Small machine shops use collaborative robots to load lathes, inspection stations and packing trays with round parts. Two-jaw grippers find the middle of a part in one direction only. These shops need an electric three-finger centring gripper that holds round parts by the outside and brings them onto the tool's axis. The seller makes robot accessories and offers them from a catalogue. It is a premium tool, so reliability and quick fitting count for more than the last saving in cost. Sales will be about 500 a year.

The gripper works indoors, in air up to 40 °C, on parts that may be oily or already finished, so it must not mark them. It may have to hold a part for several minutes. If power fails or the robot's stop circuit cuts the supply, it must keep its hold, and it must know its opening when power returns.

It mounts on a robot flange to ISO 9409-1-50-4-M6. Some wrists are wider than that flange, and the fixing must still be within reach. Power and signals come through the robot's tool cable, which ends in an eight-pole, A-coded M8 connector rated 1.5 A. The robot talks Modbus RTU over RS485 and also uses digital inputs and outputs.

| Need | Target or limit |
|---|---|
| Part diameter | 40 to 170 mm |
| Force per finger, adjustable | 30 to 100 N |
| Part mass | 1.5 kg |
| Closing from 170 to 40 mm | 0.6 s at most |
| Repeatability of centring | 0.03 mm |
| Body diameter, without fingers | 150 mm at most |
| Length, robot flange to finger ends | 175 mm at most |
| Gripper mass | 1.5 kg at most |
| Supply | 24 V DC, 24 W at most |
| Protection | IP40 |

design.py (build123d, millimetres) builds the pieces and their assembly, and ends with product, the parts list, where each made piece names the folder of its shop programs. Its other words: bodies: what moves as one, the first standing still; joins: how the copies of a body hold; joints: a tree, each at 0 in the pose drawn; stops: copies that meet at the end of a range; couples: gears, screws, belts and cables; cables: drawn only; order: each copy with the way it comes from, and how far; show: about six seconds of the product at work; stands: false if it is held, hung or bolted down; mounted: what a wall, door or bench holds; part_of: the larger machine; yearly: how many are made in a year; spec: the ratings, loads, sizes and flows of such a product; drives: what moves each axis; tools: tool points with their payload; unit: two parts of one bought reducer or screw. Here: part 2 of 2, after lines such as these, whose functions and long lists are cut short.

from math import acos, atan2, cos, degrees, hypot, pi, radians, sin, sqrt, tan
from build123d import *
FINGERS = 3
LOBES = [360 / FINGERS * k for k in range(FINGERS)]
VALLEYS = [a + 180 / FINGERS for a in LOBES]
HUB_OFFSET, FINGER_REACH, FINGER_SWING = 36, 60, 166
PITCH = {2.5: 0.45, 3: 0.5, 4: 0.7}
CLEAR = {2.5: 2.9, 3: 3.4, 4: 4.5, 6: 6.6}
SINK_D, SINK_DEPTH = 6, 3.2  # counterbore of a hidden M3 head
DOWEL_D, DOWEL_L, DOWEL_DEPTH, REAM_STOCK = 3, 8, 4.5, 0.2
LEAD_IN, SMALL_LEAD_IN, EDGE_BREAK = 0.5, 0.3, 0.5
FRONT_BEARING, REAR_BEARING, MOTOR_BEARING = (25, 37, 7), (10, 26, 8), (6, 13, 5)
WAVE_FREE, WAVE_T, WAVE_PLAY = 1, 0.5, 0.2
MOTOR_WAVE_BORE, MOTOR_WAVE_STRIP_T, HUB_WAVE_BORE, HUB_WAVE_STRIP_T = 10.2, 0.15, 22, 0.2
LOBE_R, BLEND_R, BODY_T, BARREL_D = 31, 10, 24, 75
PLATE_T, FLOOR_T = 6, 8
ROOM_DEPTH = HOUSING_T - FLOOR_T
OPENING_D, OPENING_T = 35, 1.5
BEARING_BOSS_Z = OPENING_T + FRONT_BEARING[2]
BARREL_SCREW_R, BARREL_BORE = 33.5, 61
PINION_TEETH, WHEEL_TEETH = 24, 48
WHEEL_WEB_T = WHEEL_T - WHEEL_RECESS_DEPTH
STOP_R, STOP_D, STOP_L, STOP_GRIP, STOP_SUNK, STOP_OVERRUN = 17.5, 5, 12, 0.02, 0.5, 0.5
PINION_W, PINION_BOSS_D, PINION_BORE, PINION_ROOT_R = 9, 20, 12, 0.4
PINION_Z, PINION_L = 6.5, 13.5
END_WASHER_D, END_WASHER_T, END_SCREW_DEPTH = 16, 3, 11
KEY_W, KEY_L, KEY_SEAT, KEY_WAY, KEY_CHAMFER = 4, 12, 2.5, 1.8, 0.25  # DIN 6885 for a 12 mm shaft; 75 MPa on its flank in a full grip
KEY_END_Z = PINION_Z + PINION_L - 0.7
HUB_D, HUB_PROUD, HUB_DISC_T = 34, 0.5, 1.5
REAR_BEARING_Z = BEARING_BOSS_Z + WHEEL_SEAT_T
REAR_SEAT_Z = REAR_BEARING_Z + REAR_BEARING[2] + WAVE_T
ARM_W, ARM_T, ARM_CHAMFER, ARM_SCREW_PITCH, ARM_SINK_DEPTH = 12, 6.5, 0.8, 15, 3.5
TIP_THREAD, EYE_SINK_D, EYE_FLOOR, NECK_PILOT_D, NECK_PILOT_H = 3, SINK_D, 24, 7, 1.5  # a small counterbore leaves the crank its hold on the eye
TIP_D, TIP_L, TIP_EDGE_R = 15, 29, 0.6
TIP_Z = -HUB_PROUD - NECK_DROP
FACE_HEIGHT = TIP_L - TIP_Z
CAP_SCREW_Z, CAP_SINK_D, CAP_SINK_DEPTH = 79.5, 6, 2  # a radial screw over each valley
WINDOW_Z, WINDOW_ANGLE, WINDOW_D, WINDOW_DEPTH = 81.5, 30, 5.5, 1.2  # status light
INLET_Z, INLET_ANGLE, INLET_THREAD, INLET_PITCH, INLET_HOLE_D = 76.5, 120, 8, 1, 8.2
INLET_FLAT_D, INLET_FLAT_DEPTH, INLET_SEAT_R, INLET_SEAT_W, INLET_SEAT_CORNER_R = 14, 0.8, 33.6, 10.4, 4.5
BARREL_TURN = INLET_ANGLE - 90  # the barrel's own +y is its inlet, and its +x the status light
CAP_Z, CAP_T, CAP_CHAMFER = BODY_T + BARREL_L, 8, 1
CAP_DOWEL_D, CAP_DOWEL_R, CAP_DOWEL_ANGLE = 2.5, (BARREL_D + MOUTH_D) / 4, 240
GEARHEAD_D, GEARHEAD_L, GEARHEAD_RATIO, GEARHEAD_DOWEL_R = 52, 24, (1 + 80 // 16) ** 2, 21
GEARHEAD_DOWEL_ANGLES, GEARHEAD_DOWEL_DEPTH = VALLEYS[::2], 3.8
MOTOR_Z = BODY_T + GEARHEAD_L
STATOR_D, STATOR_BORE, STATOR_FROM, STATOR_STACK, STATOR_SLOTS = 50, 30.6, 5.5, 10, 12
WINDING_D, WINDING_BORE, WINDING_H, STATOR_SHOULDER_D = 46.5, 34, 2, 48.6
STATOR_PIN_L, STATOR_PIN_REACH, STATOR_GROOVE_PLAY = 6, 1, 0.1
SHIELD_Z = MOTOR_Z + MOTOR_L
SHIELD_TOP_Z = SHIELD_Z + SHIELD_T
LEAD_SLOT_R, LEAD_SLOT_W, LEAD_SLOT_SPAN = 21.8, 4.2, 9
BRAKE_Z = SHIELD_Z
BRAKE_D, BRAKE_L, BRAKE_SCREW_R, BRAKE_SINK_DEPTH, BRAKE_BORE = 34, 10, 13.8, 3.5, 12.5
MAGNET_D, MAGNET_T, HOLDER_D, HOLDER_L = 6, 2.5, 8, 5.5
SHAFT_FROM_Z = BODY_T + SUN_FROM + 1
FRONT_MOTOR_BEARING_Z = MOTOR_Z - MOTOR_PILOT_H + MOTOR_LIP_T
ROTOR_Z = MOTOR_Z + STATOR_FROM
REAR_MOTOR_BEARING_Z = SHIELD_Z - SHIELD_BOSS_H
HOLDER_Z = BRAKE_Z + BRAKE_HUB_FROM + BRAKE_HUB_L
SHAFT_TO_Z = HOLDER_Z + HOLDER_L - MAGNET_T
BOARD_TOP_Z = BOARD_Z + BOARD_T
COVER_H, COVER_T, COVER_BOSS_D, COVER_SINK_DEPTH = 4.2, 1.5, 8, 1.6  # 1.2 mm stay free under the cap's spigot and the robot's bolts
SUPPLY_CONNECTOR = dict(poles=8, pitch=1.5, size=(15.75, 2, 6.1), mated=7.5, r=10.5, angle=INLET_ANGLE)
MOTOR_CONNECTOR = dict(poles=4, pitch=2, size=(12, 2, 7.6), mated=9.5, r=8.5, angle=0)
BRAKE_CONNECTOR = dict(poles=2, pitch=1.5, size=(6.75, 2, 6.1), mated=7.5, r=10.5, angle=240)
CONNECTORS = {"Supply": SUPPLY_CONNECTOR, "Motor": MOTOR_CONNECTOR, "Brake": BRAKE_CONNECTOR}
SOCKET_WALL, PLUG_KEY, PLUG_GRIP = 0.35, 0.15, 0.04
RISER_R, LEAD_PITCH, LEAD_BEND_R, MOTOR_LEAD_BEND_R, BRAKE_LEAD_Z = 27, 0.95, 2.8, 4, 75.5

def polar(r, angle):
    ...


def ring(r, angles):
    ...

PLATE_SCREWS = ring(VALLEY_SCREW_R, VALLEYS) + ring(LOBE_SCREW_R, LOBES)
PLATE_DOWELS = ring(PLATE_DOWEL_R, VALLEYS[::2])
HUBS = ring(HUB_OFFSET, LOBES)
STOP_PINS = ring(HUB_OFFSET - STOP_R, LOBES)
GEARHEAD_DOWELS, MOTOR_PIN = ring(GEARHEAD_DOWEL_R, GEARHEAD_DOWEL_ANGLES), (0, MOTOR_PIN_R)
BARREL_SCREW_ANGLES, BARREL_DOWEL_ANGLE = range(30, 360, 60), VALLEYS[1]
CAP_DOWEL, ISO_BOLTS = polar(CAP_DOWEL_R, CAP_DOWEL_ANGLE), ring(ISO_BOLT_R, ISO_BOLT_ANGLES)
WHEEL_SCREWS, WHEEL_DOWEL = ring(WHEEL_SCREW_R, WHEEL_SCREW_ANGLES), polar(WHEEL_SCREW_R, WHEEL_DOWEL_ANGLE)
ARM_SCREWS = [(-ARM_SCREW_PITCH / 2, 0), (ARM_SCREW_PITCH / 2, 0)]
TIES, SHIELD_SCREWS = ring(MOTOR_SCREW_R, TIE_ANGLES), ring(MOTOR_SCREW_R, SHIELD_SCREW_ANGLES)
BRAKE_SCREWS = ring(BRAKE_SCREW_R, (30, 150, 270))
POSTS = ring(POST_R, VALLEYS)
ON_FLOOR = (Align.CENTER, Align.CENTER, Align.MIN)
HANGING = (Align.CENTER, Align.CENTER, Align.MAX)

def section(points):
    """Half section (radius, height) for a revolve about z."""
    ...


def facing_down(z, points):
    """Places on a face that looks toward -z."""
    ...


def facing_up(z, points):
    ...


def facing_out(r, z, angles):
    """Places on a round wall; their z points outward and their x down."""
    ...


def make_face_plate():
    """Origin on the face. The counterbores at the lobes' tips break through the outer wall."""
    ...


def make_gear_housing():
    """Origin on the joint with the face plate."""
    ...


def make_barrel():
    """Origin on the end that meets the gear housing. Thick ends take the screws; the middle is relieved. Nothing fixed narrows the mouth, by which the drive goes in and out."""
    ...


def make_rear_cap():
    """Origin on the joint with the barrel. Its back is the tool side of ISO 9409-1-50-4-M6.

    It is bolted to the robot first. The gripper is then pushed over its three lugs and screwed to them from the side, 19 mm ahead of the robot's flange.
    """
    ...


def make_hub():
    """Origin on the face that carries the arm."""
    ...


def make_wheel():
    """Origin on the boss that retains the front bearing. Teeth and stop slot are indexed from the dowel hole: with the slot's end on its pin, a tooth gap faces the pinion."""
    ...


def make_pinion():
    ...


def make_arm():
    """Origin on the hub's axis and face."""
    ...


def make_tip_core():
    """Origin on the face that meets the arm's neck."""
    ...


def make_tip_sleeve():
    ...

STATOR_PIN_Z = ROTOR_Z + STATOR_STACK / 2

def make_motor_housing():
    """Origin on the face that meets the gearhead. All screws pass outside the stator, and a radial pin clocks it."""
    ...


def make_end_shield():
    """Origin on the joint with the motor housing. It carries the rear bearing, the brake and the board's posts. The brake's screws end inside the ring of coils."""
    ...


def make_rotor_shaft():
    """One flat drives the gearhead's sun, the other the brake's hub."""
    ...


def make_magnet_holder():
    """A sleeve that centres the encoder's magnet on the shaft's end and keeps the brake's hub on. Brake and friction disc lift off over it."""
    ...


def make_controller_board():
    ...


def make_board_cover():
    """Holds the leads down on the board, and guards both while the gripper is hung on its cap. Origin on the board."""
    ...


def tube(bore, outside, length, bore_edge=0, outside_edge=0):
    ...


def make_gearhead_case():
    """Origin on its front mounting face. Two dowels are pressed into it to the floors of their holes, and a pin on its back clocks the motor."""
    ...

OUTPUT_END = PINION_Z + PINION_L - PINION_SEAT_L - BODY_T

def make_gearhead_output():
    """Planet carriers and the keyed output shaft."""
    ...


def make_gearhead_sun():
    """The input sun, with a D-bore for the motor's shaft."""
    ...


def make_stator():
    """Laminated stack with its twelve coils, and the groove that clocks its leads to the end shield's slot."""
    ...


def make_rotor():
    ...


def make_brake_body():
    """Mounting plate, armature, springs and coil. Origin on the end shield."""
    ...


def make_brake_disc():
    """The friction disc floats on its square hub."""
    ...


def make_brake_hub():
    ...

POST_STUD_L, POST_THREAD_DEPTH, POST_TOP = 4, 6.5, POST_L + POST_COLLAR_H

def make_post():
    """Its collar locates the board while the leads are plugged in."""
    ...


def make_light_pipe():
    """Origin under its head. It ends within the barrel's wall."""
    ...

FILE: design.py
INLET_FLANGE_W, INLET_FLANGE_T, INLET_NOSE_L, INLET_MOUTH_DEPTH, INLET_PIN_R, INLET_NUT_AF, INLET_NUT_T = 10, 4, 12, 7, 2, 10, 2
INLET_PINS = [(0, 0)] + ring(INLET_PIN_R, [360 / 7 * k for k in range(7)])


def make_tool_plug():
    """Eight-pole M8 panel plug to IEC 61076-2-104, put in from behind with its leads and their plug on. Origin on its flange."""
    with BuildPart() as plug:
        with BuildSketch():
            RectangleRounded(INLET_FLANGE_W, INLET_FLANGE_W, 1)
        extrude(amount=-INLET_FLANGE_T)
        Cylinder(INLET_THREAD / 2, INLET_NOSE_L, align=ON_FLOOR)
        chamfer(plug.edges().group_by(Axis.Z)[-1], LEAD_IN)
        with Locations((0, 0, INLET_NOSE_L - INLET_MOUTH_DEPTH)):
            Cylinder(5.9 / 2, INLET_MOUTH_DEPTH, align=ON_FLOOR, mode=Mode.SUBTRACT)
            with Locations(*INLET_PINS):
                Cylinder(0.6 / 2, 5, align=ON_FLOOR)
    return plug.part


def make_plug_nut():
    with BuildPart() as nut:
        extrude(hex_socket(INLET_NUT_AF), INLET_NUT_T)
        Hole(INLET_THREAD / 2)
    return nut.part


def plug_outline(connector, grip=0):
    """A keyed plug's section: it fits its socket one way only."""
    width, depth, _ = connector["size"]
    with BuildSketch() as outline:
        Rectangle(width - 2 * SOCKET_WALL + grip, depth - 2 * SOCKET_WALL + grip)
        with Locations((0, depth / 2 - SOCKET_WALL)):
            Rectangle(width / 3, 2 * PLUG_KEY)
    return outline.sketch


def make_socket(connector):
    with BuildPart() as socket:
        Box(*connector["size"], align=ON_FLOOR)
        extrude(Pos(0, 0, SOCKET_WALL) * plug_outline(connector), connector["mated"], mode=Mode.SUBTRACT)
    return socket.part


def make_lead_plug(connector):
    with BuildPart() as plug:
        extrude(Pos(0, 0, SOCKET_WALL) * plug_outline(connector, PLUG_GRIP), connector["mated"] - SOCKET_WALL)
    return plug.part


# ---- Standard parts

def hex_socket(across_flats):
    with BuildSketch() as hexagon:
        RegularPolygon(across_flats / 2, 6, major_radius=False)
    return hexagon.sketch


def shank(d, length):
    c = 0.12 * d
    return [(0, -length), (d / 2 - c, -length), (d / 2, c - length)]


def make_cap_screw(d, length):
    """ISO 4762"""
    head, key = {2.5: (4.5, 2), 3: (5.5, 2.5)}[d]
    with BuildPart() as screw:
        revolve(section([*shank(d, length), (d / 2, 0), (head / 2, 0), (head / 2, 0.9 * d), (head / 2 - 0.08 * d, d), (0, d)]))
        extrude(Pos(0, 0, d) * hex_socket(key), -0.55 * d, mode=Mode.SUBTRACT)
    return screw.part


def make_button_screw(d, length):
    """ISO 7380"""
    head, high, key = {2.5: (4.7, 1.5, 1.5), 3: (5.7, 1.65, 2)}[d]
    with BuildPart() as screw:
        with BuildSketch(Plane.XZ):
            with BuildLine():
                Polyline((0.2 * head, high), (0, high), *shank(d, length), (d / 2, 0), (head / 2, 0), (head / 2, 0.15 * high))
                RadiusArc((head / 2, 0.15 * high), (0.2 * head, high), -0.55 * head)
            make_face()
        revolve()
        extrude(Pos(0, 0, high) * hex_socket(key), -0.6 * high, mode=Mode.SUBTRACT)
    return screw.part


CSK_HEAD_D = 8.96


def make_countersunk_screw(length):
    """ISO 10642 M4"""
    with BuildPart() as screw:
        revolve(section([*shank(4, length), (4 / 2, (4 - CSK_HEAD_D) / 2), (CSK_HEAD_D / 2, 0), (0, 0)]))
        extrude(hex_socket(2.5), -1.8, mode=Mode.SUBTRACT)
    return screw.part


def make_end_washer():
    """Origin on the countersunk face."""
    with BuildPart() as washer:
        Cylinder(END_WASHER_D / 2, END_WASHER_T, align=HANGING)
        CounterSinkHole(CLEAR[4] / 2, CSK_HEAD_D / 2, END_WASHER_T, 90)
    return washer.part


def make_dowel(d, length):
    """ISO 2338, or hardened to ISO 8734"""
    with BuildPart() as pin:
        Cylinder(d / 2, length, align=ON_FLOOR)
        chamfer(pin.edges().filter_by(GeomType.CIRCLE), d / 10)
    return pin.part


def key_outline(length):
    """Hangs from its round end, and faces +x."""
    with BuildSketch(Plane.YZ) as outline:
        with Locations((0, -KEY_W / 2)):
            Circle(KEY_W / 2)
            Rectangle(KEY_W, length - KEY_W / 2, align=(Align.CENTER, Align.MAX))
    return outline.sketch


def make_key():
    """DIN 6885 form AB"""
    with BuildPart() as key:
        extrude(key_outline(KEY_L), KEY_W)
        chamfer(key.edges().group_by(Axis.X)[-1], KEY_CHAMFER)
    return key.part


def make_wave_washer(bore, seat_d, strip_t):
    """As fitted."""
    r = (bore + seat_d) / 4
    crests = [(r * k / 2, (WAVE_T - strip_t) * (k % 2)) for k in range(-3, 4)]
    with BuildPart() as washer:
        with BuildSketch(Plane.XZ):
            with BuildLine():
                under, over = (Spline(*[(x, z + lift) for x, z in crests], tangents=[(1, 0)] * 2) for lift in (0, strip_t))
                Line(under @ 0, over @ 0)
                Line(under @ 1, over @ 1)
            make_face()
        extrude(amount=2 * r, both=True)
        add(tube(bore, seat_d - WAVE_PLAY, WAVE_T), mode=Mode.INTERSECT)
    return washer.part


def make_magnet():
    with BuildPart() as magnet:
        Cylinder(MAGNET_D / 2, MAGNET_T, align=ON_FLOOR)
        chamfer(magnet.edges().filter_by(GeomType.CIRCLE), 0.15)
    return magnet.part


def make_bearing(size):
    """Inner and outer ring."""
    bore, outside, width = size
    race = bore + 0.32 * (outside - bore)
    return tube(bore, race, width, bore_edge=0.2), tube(race + 0.4, outside, width, outside_edge=0.3)


# ---- Places

def level(z):
    return Pos(0, 0, FACE_HEIGHT + z)


def at_hubs(z):
    return [Rot(0, 0, a) * Pos(HUB_OFFSET, 0, FACE_HEIGHT + z) for a in LOBES]


def on_barrel(angle, r, z):
    return level(0) * facing_out(r, z, [angle])[0]


def on_board(connector):
    """A socket's place on the board's top: x along the rim, y up, z outward."""
    return Rot(0, 0, connector["angle"]) * Plane((connector["r"], 0, FACE_HEIGHT + BOARD_TOP_Z + connector["size"][1] / 2), x_dir=(0, 1, 0), z_dir=(1, 0, 0)).location


if __name__ == "__main__":
    m3x6, m3x8, m3x10, dowel = make_cap_screw(3, 6), make_cap_screw(3, 8), make_cap_screw(3, 10), make_dowel(DOWEL_D, DOWEL_L)
    front_inner, front_outer = make_bearing(FRONT_BEARING)
    rear_inner, rear_outer = make_bearing(REAR_BEARING)
    motor_inner, motor_outer = make_bearing(MOTOR_BEARING)
    hub, wheel, arm, core, sleeve, post = make_hub(), make_wheel(), make_arm(), make_tip_core(), make_tip_sleeve(), make_post()
    hub_washer, stop_pin, tie_screw, cap_screw = make_wave_washer(HUB_WAVE_BORE, REAR_BEARING[1], HUB_WAVE_STRIP_T), make_dowel(STOP_D, STOP_L), make_cap_screw(3, 55), make_button_screw(3, 8)
    small_screw, brake_screw, cover_screw = make_cap_screw(2.5, 8), make_cap_screw(2.5, 10), make_button_screw(2.5, 8)
    face, motor_bearings, shaft_end = level(0), [level(FRONT_MOTOR_BEARING_Z), level(REAR_MOTOR_BEARING_Z)], level(PINION_Z - END_WASHER_T) * Rot(180, 0, 0)
    floor_sink = PLATE_T + ROOM_DEPTH + SINK_DEPTH
    assembly = Compound(children=[
        level(PLATE_T) * make_gear_housing(),  # Gear housing-1
        face * make_face_plate(),  # Face plate-1
        level(BODY_T) * Rot(0, 0, BARREL_TURN) * make_barrel(),  # Barrel-1
        level(CAP_Z) * make_rear_cap(),  # Rear cap-1
        *[face * p * m3x8 for p in facing_down(SINK_DEPTH, PLATE_SCREWS)],  # Plate screw
        *[face * p * m3x10 for p in facing_down(floor_sink, ring(BARREL_SCREW_R, BARREL_SCREW_ANGLES))],  # Barrel screw
        *[on_barrel(a, BARREL_D / 2 - CAP_SINK_DEPTH, CAP_SCREW_Z) * cap_screw for a in VALLEYS],  # Cap screw
        *[face * p * dowel for p in facing_down(PLATE_T + DOWEL_DEPTH, PLATE_DOWELS)],  # Plate dowel
        level(BODY_T - DOWEL_DEPTH) * Pos(polar(BARREL_SCREW_R, BARREL_DOWEL_ANGLE)) * dowel,  # Barrel dowel-1
        *[face * p * dowel for p in facing_down(BODY_T + GEARHEAD_DOWEL_DEPTH, GEARHEAD_DOWELS)],  # Gearhead dowel
        level(CAP_Z + DOWEL_DEPTH - DOWEL_L) * Pos(CAP_DOWEL) * make_dowel(CAP_DOWEL_D, DOWEL_L),  # Cap dowel-1
        *[face * p * stop_pin for p in facing_down(BODY_T - STOP_SUNK, STOP_PINS)],  # Stop pin
        *[p * hub for p in at_hubs(-HUB_PROUD)],  # Hub
        *[p * wheel for p in at_hubs(BEARING_BOSS_Z)],  # Wheel
        *[p * front_inner for p in at_hubs(OPENING_T)],  # Front bearing inner
        *[p * front_outer for p in at_hubs(OPENING_T)],  # Front bearing outer
        *[p * rear_inner for p in at_hubs(REAR_BEARING_Z)],  # Rear bearing inner
        *[p * rear_outer for p in at_hubs(REAR_BEARING_Z)],  # Rear bearing outer
        *[p * hub_washer for p in at_hubs(REAR_SEAT_Z - WAVE_T)],  # Hub wave washer
        *[p * Pos(WHEEL_DOWEL) * dowel for p in at_hubs(BEARING_BOSS_Z - DOWEL_DEPTH)],  # Wheel dowel
        *[p * q * m3x6 for p in at_hubs(BEARING_BOSS_Z) for q in facing_up(WHEEL_WEB_T - SINK_DEPTH, WHEEL_SCREWS)],  # Wheel screw
        *[p * arm for p in at_hubs(-HUB_PROUD)],  # Arm
        *[p * q * m3x10 for p in at_hubs(-HUB_PROUD) for q in facing_down(ARM_SINK_DEPTH - ARM_T, ARM_SCREWS)],  # Arm screw
        *[p * Pos(FINGER_REACH, 0) * core for p in at_hubs(TIP_Z)],  # Tip core
        *[p * Pos(FINGER_REACH, 0) * sleeve for p in at_hubs(TIP_Z)],  # Tip sleeve
        *[p * Pos(FINGER_REACH, 0) * m3x10 for p in at_hubs(-HUB_PROUD - EYE_FLOOR)],  # Tip screw
        level(PINION_Z) * make_pinion(),  # Pinion-1
        level(KEY_END_Z) * Pos(PINION_BORE / 2 - KEY_SEAT, 0) * make_key(),  # Key-1
        shaft_end * make_end_washer(),  # End washer-1
        shaft_end * make_countersunk_screw(12),  # End screw-1
        level(BODY_T) * make_gearhead_case(),  # Gearhead case-1
        level(BODY_T) * make_gearhead_output(),  # Gearhead output-1
        level(BODY_T) * make_gearhead_sun(),  # Gearhead sun-1
        level(MOTOR_Z) * make_motor_housing(),  # Motor housing-1
        *[face * p * tie_screw for p in facing_up(SHIELD_TOP_Z, TIES)],  # Motor screw
        on_barrel(270, STATOR_D / 2 - STATOR_PIN_REACH, STATOR_PIN_Z) * make_dowel(DOWEL_D, STATOR_PIN_L),  # Stator pin-1
        level(ROTOR_Z) * make_stator(),  # Stator-1
        level(ROTOR_Z) * make_rotor(),  # Rotor-1
        level(SHAFT_FROM_Z) * make_rotor_shaft(),  # Rotor shaft-1
        *[p * motor_inner for p in motor_bearings],  # Motor bearing inner
        *[p * motor_outer for p in motor_bearings],  # Motor bearing outer
        level(REAR_MOTOR_BEARING_Z + MOTOR_BEARING[2]) * make_wave_washer(MOTOR_WAVE_BORE, MOTOR_BEARING[1], MOTOR_WAVE_STRIP_T),  # Wave washer-1
        level(SHIELD_Z) * make_end_shield(),  # End shield-1
        *[face * p * small_screw for p in facing_up(SHIELD_TOP_Z, SHIELD_SCREWS)],  # Shield screw
        level(BRAKE_Z) * make_brake_body(),  # Brake body-1
        level(BRAKE_Z) * make_brake_disc(),  # Brake disc-1
        level(BRAKE_Z) * make_brake_hub(),  # Brake hub-1
        *[face * p * brake_screw for p in facing_up(BRAKE_Z + BRAKE_L - BRAKE_SINK_DEPTH, BRAKE_SCREWS)],  # Brake screw
        level(HOLDER_Z) * make_magnet_holder(),  # Magnet holder-1
        level(SHAFT_TO_Z) * make_magnet(),  # Encoder magnet-1
        *[face * p * post for p in facing_up(SHIELD_TOP_Z, POSTS)],  # Post
        level(BOARD_TOP_Z) * Rot(180, 0, 0) * make_controller_board(),  # Controller board-1
        level(BOARD_TOP_Z) * make_board_cover(),  # Board cover-1
        *[face * p * cover_screw for p in facing_up(BOARD_TOP_Z + COVER_H - COVER_SINK_DEPTH, POSTS)],  # Cover screw
        on_board(SUPPLY_CONNECTOR) * make_socket(SUPPLY_CONNECTOR),  # Supply socket-1
        on_board(SUPPLY_CONNECTOR) * make_lead_plug(SUPPLY_CONNECTOR),  # Supply plug-1
        on_board(MOTOR_CONNECTOR) * make_socket(MOTOR_CONNECTOR),  # Motor socket-1
        on_board(MOTOR_CONNECTOR) * make_lead_plug(MOTOR_CONNECTOR),  # Motor plug-1
        on_board(BRAKE_CONNECTOR) * make_socket(BRAKE_CONNECTOR),  # Brake socket-1
        on_board(BRAKE_CONNECTOR) * make_lead_plug(BRAKE_CONNECTOR),  # Brake plug-1
        on_barrel(INLET_ANGLE, INLET_SEAT_R, INLET_Z) * make_tool_plug(),  # Tool plug-1
        on_barrel(INLET_ANGLE, BARREL_D / 2 - INLET_FLAT_DEPTH, INLET_Z) * make_plug_nut(),  # Plug nut-1
        on_barrel(WINDOW_ANGLE, BARREL_D / 2 - WINDOW_DEPTH, WINDOW_Z) * make_light_pipe(),  # Light pipe-1
    ])


# ---- The product

def copies(name, count, first=1):
    return [f"{name}-{k}" for k in range(first, first + count)]


def thread(d, points, z_from, z_to, male=False, pitch=None):
    return [{"male": male, "d": d, "pitch": pitch or PITCH[d], "from": [x, y, z_from], "to": [x, y, z_to]} for x, y in points]


def put(names, way, travel):
    return {"put": [names] if isinstance(names, str) else names, "from": list(way), "travel": travel}


def finger_copies(n):
    single = ("Hub", "Wheel", "Front bearing inner", "Rear bearing inner", "Wheel dowel", "Arm", "Tip core", "Tip sleeve", "Tip screw")
    return [f"{name}-{n}" for name in single] + copies("Wheel screw", 3, 3 * n - 2) + copies("Arm screw", 2, 2 * n - 1)


def outward(angle):
    return *polar(1, angle), 0


def station(connector, r, aside, z, pitch):
    """A point of a lead, r along its connector's line and aside from it. It heads outward at a pitch of 0, up at 90 and inward at 180."""
    (ux, uy), (out, up) = polar(1, connector["angle"]), polar(1, pitch)
    return ["body", [r * ux - aside * uy, r * uy + aside * ux, FACE_HEIGHT + z], [out * ux, out * uy, up]]


def pole_place(connector, pole, pitch=None):
    return (pole - (connector["poles"] - 1) / 2) * (pitch or connector["pitch"])


def over_the_board(connector, pole, aside, bend_r, r=RISER_R):
    """Up through the board's notch, and inward along its top into the plug."""
    z = BOARD_TOP_Z + connector["size"][1] / 2
    return [station(connector, r, aside, z - bend_r, 90), station(connector, r - bend_r, aside, z, 180),
            station(connector, connector["r"] + connector["mated"], pole_place(connector, pole), z, 180)]


def motor_lead(pole):
    aside = pole_place(MOTOR_CONNECTOR, pole)
    return [station(MOTOR_CONNECTOR, LEAD_SLOT_R, aside, z, 90) for z in (ROTOR_Z + STATOR_STACK + WINDING_H, SHIELD_Z)] + over_the_board(MOTOR_CONNECTOR, pole, aside, MOTOR_LEAD_BEND_R, RISER_R + 0.5)


def brake_lead(pole):
    aside = pole_place(BRAKE_CONNECTOR, pole)
    return [*(station(BRAKE_CONNECTOR, r, aside, BRAKE_LEAD_Z, 0) for r in (BRAKE_D / 2, RISER_R - LEAD_BEND_R)),
            station(BRAKE_CONNECTOR, RISER_R, aside, BRAKE_LEAD_Z + LEAD_BEND_R, 90), *over_the_board(BRAKE_CONNECTOR, pole, aside, LEAD_BEND_R)]


def supply_lead(pole):
    """The eight leads turn up behind the M8 plug, and pass the notch side by side."""
    down, across = sorted(INLET_PINS, key=lambda pin: pin[1])[pole]
    back, aside = INLET_SEAT_R - INLET_FLANGE_T, pole_place(SUPPLY_CONNECTOR, pole, LEAD_PITCH)
    return [station(SUPPLY_CONNECTOR, back, across, INLET_Z - down, 180), station(SUPPLY_CONNECTOR, back - LEAD_BEND_R, aside, INLET_Z - down + LEAD_BEND_R, 90),
            *over_the_board(SUPPLY_CONNECTOR, pole, aside, LEAD_BEND_R, back - LEAD_BEND_R)]


UP, DOWN, AXIS = (0, 0, 1), (0, 0, -1), [0, 0, 1]
NUMBERS = range(1, FINGERS + 1)
OUTPUT_RATIO = WHEEL_TEETH / PINION_TEETH
ANODISED = "black anodised"
GEARHEAD = "flat planetary gearbox 52 x 24, two stages, 36:1, 8 N m rated, 24 N m peak"
MOTOR = "frameless brushless motor 50 x 14, 24 V, 0.055 N m/A, 0.65 ohm, 3.5 A rated, 4 A peak"
BRAKE = "spring-applied brake 34 x 10, 24 V 2.9 W, 0.18 N m"

product = {
    "name": "Electric three-finger centring gripper",
    "yearly": 500,
    "part_of": "collaborative robot arm",
    "stands": False,
    "mounted": ["Rear cap-1"],
    "pieces": {
        "Gear housing": {"folder": "gear_housing", "material": "aluminium 6061-T6", "finish": ANODISED},
        "Face plate": {"folder": "face_plate", "material": "aluminium 6061-T6", "finish": ANODISED},
        "Barrel": {"folder": "barrel", "material": "aluminium 6061-T6", "finish": ANODISED},
        "Rear cap": {"folder": "rear_cap", "material": "aluminium 6061-T6", "finish": ANODISED},
        "Hub": {"folder": "hub", "material": "alloy steel 42CrMo4", "finish": "blackened steel"},
        "Wheel": {"folder": "wheel", "material": "case-hardening steel 16MnCr5", "finish": "steel"},
        "Pinion": {"folder": "pinion", "material": "case-hardening steel 16MnCr5", "finish": "steel"},
        "Arm": {"folder": "arm", "material": "aluminium 7075-T6", "finish": "black hard anodised"},
        "Tip core": {"folder": "tip_core", "material": "aluminium 7075-T6", "finish": "aluminium"},
        "Tip sleeve": {"folder": "tip_sleeve", "material": "silicone", "finish": "black rubber"},
        "Motor housing": {"folder": "motor_housing", "material": "aluminium 6061-T6", "finish": "aluminium"},
        "End shield": {"folder": "end_shield", "material": "aluminium 6061-T6", "finish": "aluminium"},
        "Rotor shaft": {"folder": "rotor_shaft", "material": "stainless steel 303", "finish": "stainless steel"},
        "Magnet holder": {"folder": "magnet_holder", "material": "brass C360", "finish": "brass"},
        "Controller board": {"folder": "controller_board", "material": "FR4", "finish": "green plastic"},
        "Board cover": {"folder": "board_cover", "material": "acetal (POM)", "finish": "black plastic"},
        "Gearhead case": {"bought": GEARHEAD, "material": "steel", "finish": "steel", "grams": 145},
        "Gearhead output": {"bought": GEARHEAD, "material": "steel", "finish": "steel", "grams": 85, "threads": thread(4, [(0, 0)], OUTPUT_END, OUTPUT_END + END_SCREW_DEPTH)},
        "Gearhead sun": {"bought": GEARHEAD, "material": "steel", "finish": "steel", "grams": 3},
        "Stator": {"bought": MOTOR, "material": "steel", "finish": "copper", "grams": 76},
        "Rotor": {"bought": MOTOR, "material": "steel", "finish": "nickel", "grams": 33},
        "Brake body": {"bought": BRAKE, "material": "steel", "finish": "zinc steel", "grams": 46},
        "Brake disc": {"bought": BRAKE, "material": "steel", "finish": "brown plastic", "grams": 1},
        "Brake hub": {"bought": BRAKE, "material": "steel", "finish": "steel", "grams": 2},
        "Encoder magnet": {"bought": "MAGNET 6x2.5"},  # magnetised across its diameter
        **{f"{place} bearing {part}": {"bought": f"BEARING {number}"} for place, number in (("Front", 6805), ("Rear", 6000), ("Motor", 686)) for part in ("inner", "outer")},
        "Hub wave washer": {"bought": f"bearing preload wave washer 22 x 25.8, {WAVE_FREE} free, {WAVE_T} fitted, 35 N", "material": "spring steel", "finish": "steel", "grams": 0.2},
        "Wave washer": {"bought": f"bearing preload wave washer 10.2 x 12.8, {WAVE_FREE} free, {WAVE_T} fitted", "material": "spring steel", "finish": "steel", "grams": 0.05},
        "Key": {"bought": "parallel key DIN 6885 AB 4 x 4 x 12", "material": "steel", "finish": "steel", "grams": 1.4},
        "End washer": {"bought": "shaft end washer 16 x 3, countersunk for M4", "material": "steel", "finish": "steel", "grams": 4},
        "End screw": {"bought": "ISO10642 M4x12"},
        **{f"{name} screw": {"bought": f"ISO4762 M3x{length}", "finish": "stainless steel"} for name, length in (("Plate", 8), ("Barrel", 10), ("Wheel", 6), ("Arm", 10), ("Tip", 10))},
        "Cap screw": {"bought": "ISO7380 M3x8"},
        "Motor screw": {"bought": "ISO4762 M3x55"},
        "Shield screw": {"bought": "ISO4762 M2.5x8"},
        "Brake screw": {"bought": "ISO4762 M2.5x10"},
        "Cover screw": {"bought": "ISO7380 M2.5x8"},
        **{f"{name} dowel": {"bought": "ISO2338 3x8"} for name in ("Plate", "Barrel", "Gearhead", "Wheel")},
        "Cap dowel": {"bought": "ISO2338 2.5x8"},
        "Stator pin": {"bought": "ISO2338 3x6"},
        "Stop pin": {"bought": "hardened dowel pin ISO 8734 5 x 12", "material": "bearing steel 100Cr6", "finish": "steel", "grams": 1.8},
        "Post": {"bought": "hexagon spacer M2.5 x 11 with centring collar, male-female", "material": "brass", "finish": "brass", "grams": 1.9,
                 "threads": thread(2.5, [(0, 0)], 0, -POST_STUD_L, male=True) + thread(2.5, [(0, 0)], POST_TOP, POST_TOP - POST_THREAD_DEPTH)},
        "Light pipe": {"bought": "panel light pipe 4 mm", "material": "PC", "finish": "clear", "grams": 0.1},
        "Tool plug": {"bought": "M8 panel connector for rear mounting, 8 poles, A-coded, 30 V 1.5 A, with leads", "material": "brass", "finish": "nickel", "grams": 6,
                      "threads": thread(INLET_THREAD, [(0, 0)], INLET_NOSE_L, 0, male=True, pitch=INLET_PITCH)},
        "Plug nut": {"bought": "panel nut M8 x 1, 10 across flats", "material": "brass", "finish": "nickel", "grams": 0.6,
                     "threads": thread(INLET_THREAD, [(0, 0)], 0, INLET_NUT_T, pitch=INLET_PITCH)},
        "Supply socket": {"bought": "connector socket Molex Pico-Lock 504050-0891, 2 A", "material": "PA6", "finish": "ivory plastic", "grams": 0.4},
        "Supply plug": {"bought": "connector plug Molex Pico-Lock 504051-0801, 2 A", "material": "PA6", "finish": "white plastic", "grams": 0.2},
        "Motor socket": {"bought": "connector socket Molex Pico-Lock 205338-0004, 5 A", "material": "PA6", "finish": "ivory plastic", "grams": 0.4},
        "Motor plug": {"bought": "connector plug Molex Pico-Lock 205341-0004, 5 A", "material": "PA6", "finish": "white plastic", "grams": 0.2},
        "Brake socket": {"bought": "connector socket Molex Pico-Lock 504050-0291, 2 A", "material": "PA6", "finish": "ivory plastic", "grams": 0.2},
        "Brake plug": {"bought": "connector plug Molex Pico-Lock 504051-0201, 2 A", "material": "PA6", "finish": "white plastic", "grams": 0.1},
    },
    "bodies": {
        "body": ["Gear housing-1"],
        "pinion": ["Pinion-1", "Key-1", "End washer-1", "End screw-1", "Gearhead output-1"],
        "rotor": ["Rotor shaft-1", "Rotor-1", "Gearhead sun-1", "Brake disc-1", "Brake hub-1", "Magnet holder-1", "Encoder magnet-1", *copies("Motor bearing inner", 2)],
        **{f"finger {n}": finger_copies(n) for n in NUMBERS},
    },
    # The screws of the drive, wheels, arms and tips are set with medium-strength threadlocker, which no join lists
    "joins": [
        *[[pin, "Gear housing-1", "press"] for pin in (*copies("Plate dowel", 2), "Barrel dowel-1", *copies("Stop pin", 3))],
        *[[pin, "Gearhead case-1", "press"] for pin in copies("Gearhead dowel", 2)],
        ["Stator pin-1", "Motor housing-1", "press"],
        ["Cap dowel-1", "Rear cap-1", "press"],
        ["Light pipe-1", "Barrel-1", "glue"],
        *[[f"{part}-{n}", f"Hub-{n}", "press"] for n in NUMBERS for part in ("Front bearing inner", "Rear bearing inner", "Wheel dowel")],
        *[[f"Tip sleeve-{n}", f"Tip core-{n}", "overmould"] for n in NUMBERS],
        ["Stator-1", "Motor housing-1", "glue"],
        ["Rotor-1", "Rotor shaft-1", "glue"],
        *[[race, "Rotor shaft-1", "press"] for race in copies("Motor bearing inner", 2)],
        ["Magnet holder-1", "Rotor shaft-1", "glue"],
        ["Encoder magnet-1", "Magnet holder-1", "glue"],
        *[[f"{name} socket-1", "Controller board-1", "solder"] for name in CONNECTORS],
        *[[f"{name} plug-1", f"{name} socket-1", "press"] for name in CONNECTORS],  # these plugs hold by a latch
    ],
    "joints": [
        {"name": "grip", "type": "hinge", "on": "body", "moves": "pinion", "at": [0, 0, FACE_HEIGHT + BODY_T], "axis": [0, 0, -1], "range": [0, FINGER_SWING * OUTPUT_RATIO]},
        {"name": "rotor", "type": "hinge", "on": "body", "moves": "rotor", "at": [0, 0, FACE_HEIGHT + ROTOR_Z], "axis": [0, 0, -1]},
        *[{"name": f"finger {n}", "type": "hinge", "on": "body", "moves": f"finger {n}", "at": [x, y, FACE_HEIGHT + PLATE_T], "axis": AXIS, "range": [0, FINGER_SWING]}
          for n, (x, y) in zip(NUMBERS, HUBS)],
    ],
    "stops": [{"joint": f"finger {n}", "at": 0, "between": [f"Wheel-{n}", f"Stop pin-{n}"]} for n in NUMBERS],
    "couples": [
        *[{"follows": f"finger {n}", "drive": "grip", "ratio": 1 / OUTPUT_RATIO, "between": [f"Wheel-{n}", "Pinion-1"]} for n in NUMBERS],
        {"follows": "rotor", "drive": "grip", "ratio": GEARHEAD_RATIO, "between": ["Gearhead sun-1", "Gearhead output-1"], "unit": True},
    ],
    # At the pinion: 0.055 N m/A x 36 x 0.8 gives 5.5 N m at 3.5 A, which is 100 N on each tip at the longest lever (36 mm), and 6.3 N m at 4 A.
    # The motor holds the grip (8 W of copper loss) and follows up, so that the encoder sees a part slip or drop.
    # The lever falls to 12 mm at 170 mm; the controller scales its current limit with it, and no grip exceeds 100 N a finger.
    # 560 deg/s is 3,360 rpm and 19.4 V, of 21.1 V on the lowest supply; with two 30 ms ramps it closes from 170 to 40 mm in 0.5 s.
    # Full torque is for standstill and full speed for the free stroke: the controller limits the motor's input to 18 W, and slows before either stop.
    # The brake takes a grip over when the power fails, and when U1's own sensor passes 80 C; motor and bridge then rest.
    "drives": [{"joint": "grip", "by": ["Stator-1", "Rotor-1"], "rated": 5.5, "peak": 6.3, "speed": 560, "brake": True}],
    "tools": [{"on": "Tip sleeve-1", "at": [HUB_OFFSET + FINGER_REACH, 0, FACE_HEIGHT + TIP_Z - TIP_L / 2], "payload_kg": 1.5}],
    # Rails: 24 V from the robot's tool port through the M8 plug (1.5 A), J1 (2 A) and fuse F1 (2 A); 0.65 A in a full grip, 0.9 A at most.
    #   Behind the fuse, diode D1 feeds the motor bus, and diode D7 the brake alone.
    #   3.3 V, 0.15 A, from the bus by step-down U4, for controller U1, encoder U3, memory U8 and RS485 transceiver U5.
    # Motor: three-phase bridge U2 (8 A, 40 V, senses its own currents), J2 (5 A) and three AWG 22 leads, 4 A peak.
    #   It switches at 20 kHz and 200 V/us, and sheds its heat into the ground copper of three layers.
    #   U1 measures the bus; above 28 V, Q5 puts the 0.35 J of a stop into R21 and R22 (47 W). U9 clamps surges at 34 V.
    # Brake: switch Q1, J3 and two AWG 26 leads, 0.12 A; D4 and Zener D8 let it fall in quickly.
    # Encoder: U3 on the board, facing the shaft's magnet. U1 writes every turn to U8, which keeps it without power, so the opening is known at power-up.
    #   If count and encoder disagree it reports so, and on command homes onto the three open stops at a tenth of its speed and 0.7 A.
    # Host: RS485, two optocoupled inputs and two outputs share the eight AWG 26 leads of the M8 plug with the supply.
    #   TVS array D9, at J1, clamps both RS485 lines ahead of U5 and leaves them their range of -7 to 12 V.
    #   U5 is fail-safe, so the host need not bias the lines; R28 keeps it off the bus while U1 is in reset.
    # Stop: the robot's stop circuit cuts the 24 V. D1 keeps the coasting motor's voltage from the brake, which falls in at once.
    #   U1 senses the cut ahead of D1 and brakes with the motor meanwhile; 15 ms later Q4 switches the bridge off, whatever U1 does.
    # Each bundle rises straight through its own notch, 25 mm from the shaft's end and 60 deg from the posts, and is plugged in on top of the board.
    "cables": [
        *[{"d": 1.2, "finish": f"{colour} plastic", "through": motor_lead(k)} for k, colour in enumerate(("yellow", "blue", "red"), 1)],
        *[{"d": 0.8, "finish": f"{colour} plastic", "through": brake_lead(k)} for k, colour in enumerate(("red", "black"))],
        *[{"d": 0.8, "finish": f"{colour} plastic", "through": supply_lead(k)} for k, colour in enumerate(("pink", "grey", "yellow", "green", "brown", "white", "blue", "red"))],
    ],

    "order": [
        {"put": ["Gear housing-1"]},
        put([*copies("Plate dowel", 2), *copies("Stop pin", 3)], DOWN, 30),
        put("Barrel dowel-1", UP, 15),
        put("Barrel-1", UP, 15),
        put(copies("Barrel screw", 6), DOWN, 35),
        put(copies("Hub wave washer", 3), DOWN, 25),
        *[step for n in NUMBERS for step in (
            {"group": f"hub {n}", "steps": [
                {"put": [f"Hub-{n}"]},
                put([f"Front bearing inner-{n}", f"Front bearing outer-{n}"], UP, 25),
                put(f"Wheel dowel-{n}", UP, 25),
                put(f"Wheel-{n}", UP, 20),
                put(copies("Wheel screw", 3, 3 * n - 2), UP, 25),
                put([f"Rear bearing inner-{n}", f"Rear bearing outer-{n}"], UP, 15),
            ]},
            put(f"@hub {n}", DOWN, 30))],
        put("Face plate-1", DOWN, 15),
        put(copies("Plate screw", 6), DOWN, 20),
        {"group": "gearhead", "steps": [
            {"put": ["Gearhead case-1", "Gearhead output-1", "Gearhead sun-1"]},
            put(copies("Gearhead dowel", 2), DOWN, 25),
            put("Key-1", (1, 0, 0), 30),
            put("Pinion-1", DOWN, 20),
            put("End washer-1", DOWN, 15),
            put("End screw-1", DOWN, 25),
        ]},
        # The stop pins time the fingers: all three hubs are turned onto their open stops, and the pinion then enters the three meshes at once
        put("@gearhead", UP, 90),
        {"group": "motor", "steps": [
            {"put": ["Motor housing-1"]},
            put("Stator pin-1", (0, -1, 0), 15),
            put("Stator-1", UP, 25),
            {"group": "rotor", "steps": [
                {"put": ["Rotor shaft-1"]},
                put("Rotor-1", UP, 30),
                put(["Motor bearing inner-1", "Motor bearing outer-1"], DOWN, 20),
                put(["Motor bearing inner-2", "Motor bearing outer-2"], UP, 25),
            ]},
            put("@rotor", UP, 35),
            put("Wave washer-1", UP, 20),
            put("End shield-1", UP, 25),
            put(copies("Shield screw", 3), UP, 25),
            put(["Brake body-1", "Brake disc-1", "Brake hub-1"], UP, 20),
            put(copies("Brake screw", 3), UP, 20),
            put("Magnet holder-1", UP, 10),
            put("Encoder magnet-1", UP, 10),
            put(copies("Post", 3), UP, 20),
        ]},
        put("@motor", UP, 55),
        put(copies("Motor screw", 3), UP, 80),
        {"put": ["Tool plug-1"], "path": [[*polar(-INLET_NOSE_L - 0.3, INLET_ANGLE), 0], [0, 0, 25]]},
        put("Plug nut-1", outward(INLET_ANGLE), 20),
        put("Light pipe-1", outward(WINDOW_ANGLE), 15),
        {"group": "controller", "steps": [{"put": ["Controller board-1"]}, put([f"{name} socket-1" for name in CONNECTORS], UP, 10)]},
        put("@controller", UP, 25),
        *[{"put": [f"{name} plug-1"], "path": [[*polar(connector["size"][2], connector["angle"]), 0], [0, 0, 15]]} for name, connector in CONNECTORS.items()],
        put("Board cover-1", UP, 15),
        put(copies("Cover screw", 3), UP, 20),
        {"group": "cap", "steps": [{"put": ["Rear cap-1"]}, put("Cap dowel-1", DOWN, 25)]},
        put("@cap", UP, 20),
        *[put(f"Cap screw-{n}", outward(a), 15) for n, a in zip(NUMBERS, VALLEYS)],
        *[step for n in NUMBERS for step in (
            {"group": f"finger {n}", "steps": [
                {"put": [f"Arm-{n}"]},
                {"group": f"tip {n}", "steps": [{"put": [f"Tip core-{n}"]}, put(f"Tip sleeve-{n}", DOWN, 35)]},  # not pushed on but moulded onto the core
                put(f"@tip {n}", DOWN, 10),
                put(f"Tip screw-{n}", UP, 40),
            ]},
            put(f"@finger {n}", DOWN, 10))],
        put(copies("Arm screw", 6), DOWN, 20),
    ],
    "show": [
        {"move": {"grip": 64}, "seconds": 0.8},
        {"light": True, "seconds": 0.4},
        {"move": {"grip": 223}, "seconds": 1.2},
        {"move": {"grip": 223}, "seconds": 0.4},
        {"move": {"grip": 327}, "seconds": 1.0},
        {"move": {"grip": 327}, "seconds": 0.6},
        {"move": {"grip": 0}, "seconds": 1.6},
    ],
    "spec": {
        "size": [None, None, 158.4], "grams": 1500, "volts": 24, "watts": 24, "ip": 40,
        "mates": [["Rear cap-1", "PCD 50"]],
        # The rated force along each arm and square to it; a grip lies between the two
        "loads": [{"on": f"Tip sleeve-{n}", "newtons": 100, "way": [*polar(1, a + turn), 0]} for n, a in zip(NUMBERS, LOBES) for turn in (0, 90)],
    },
}
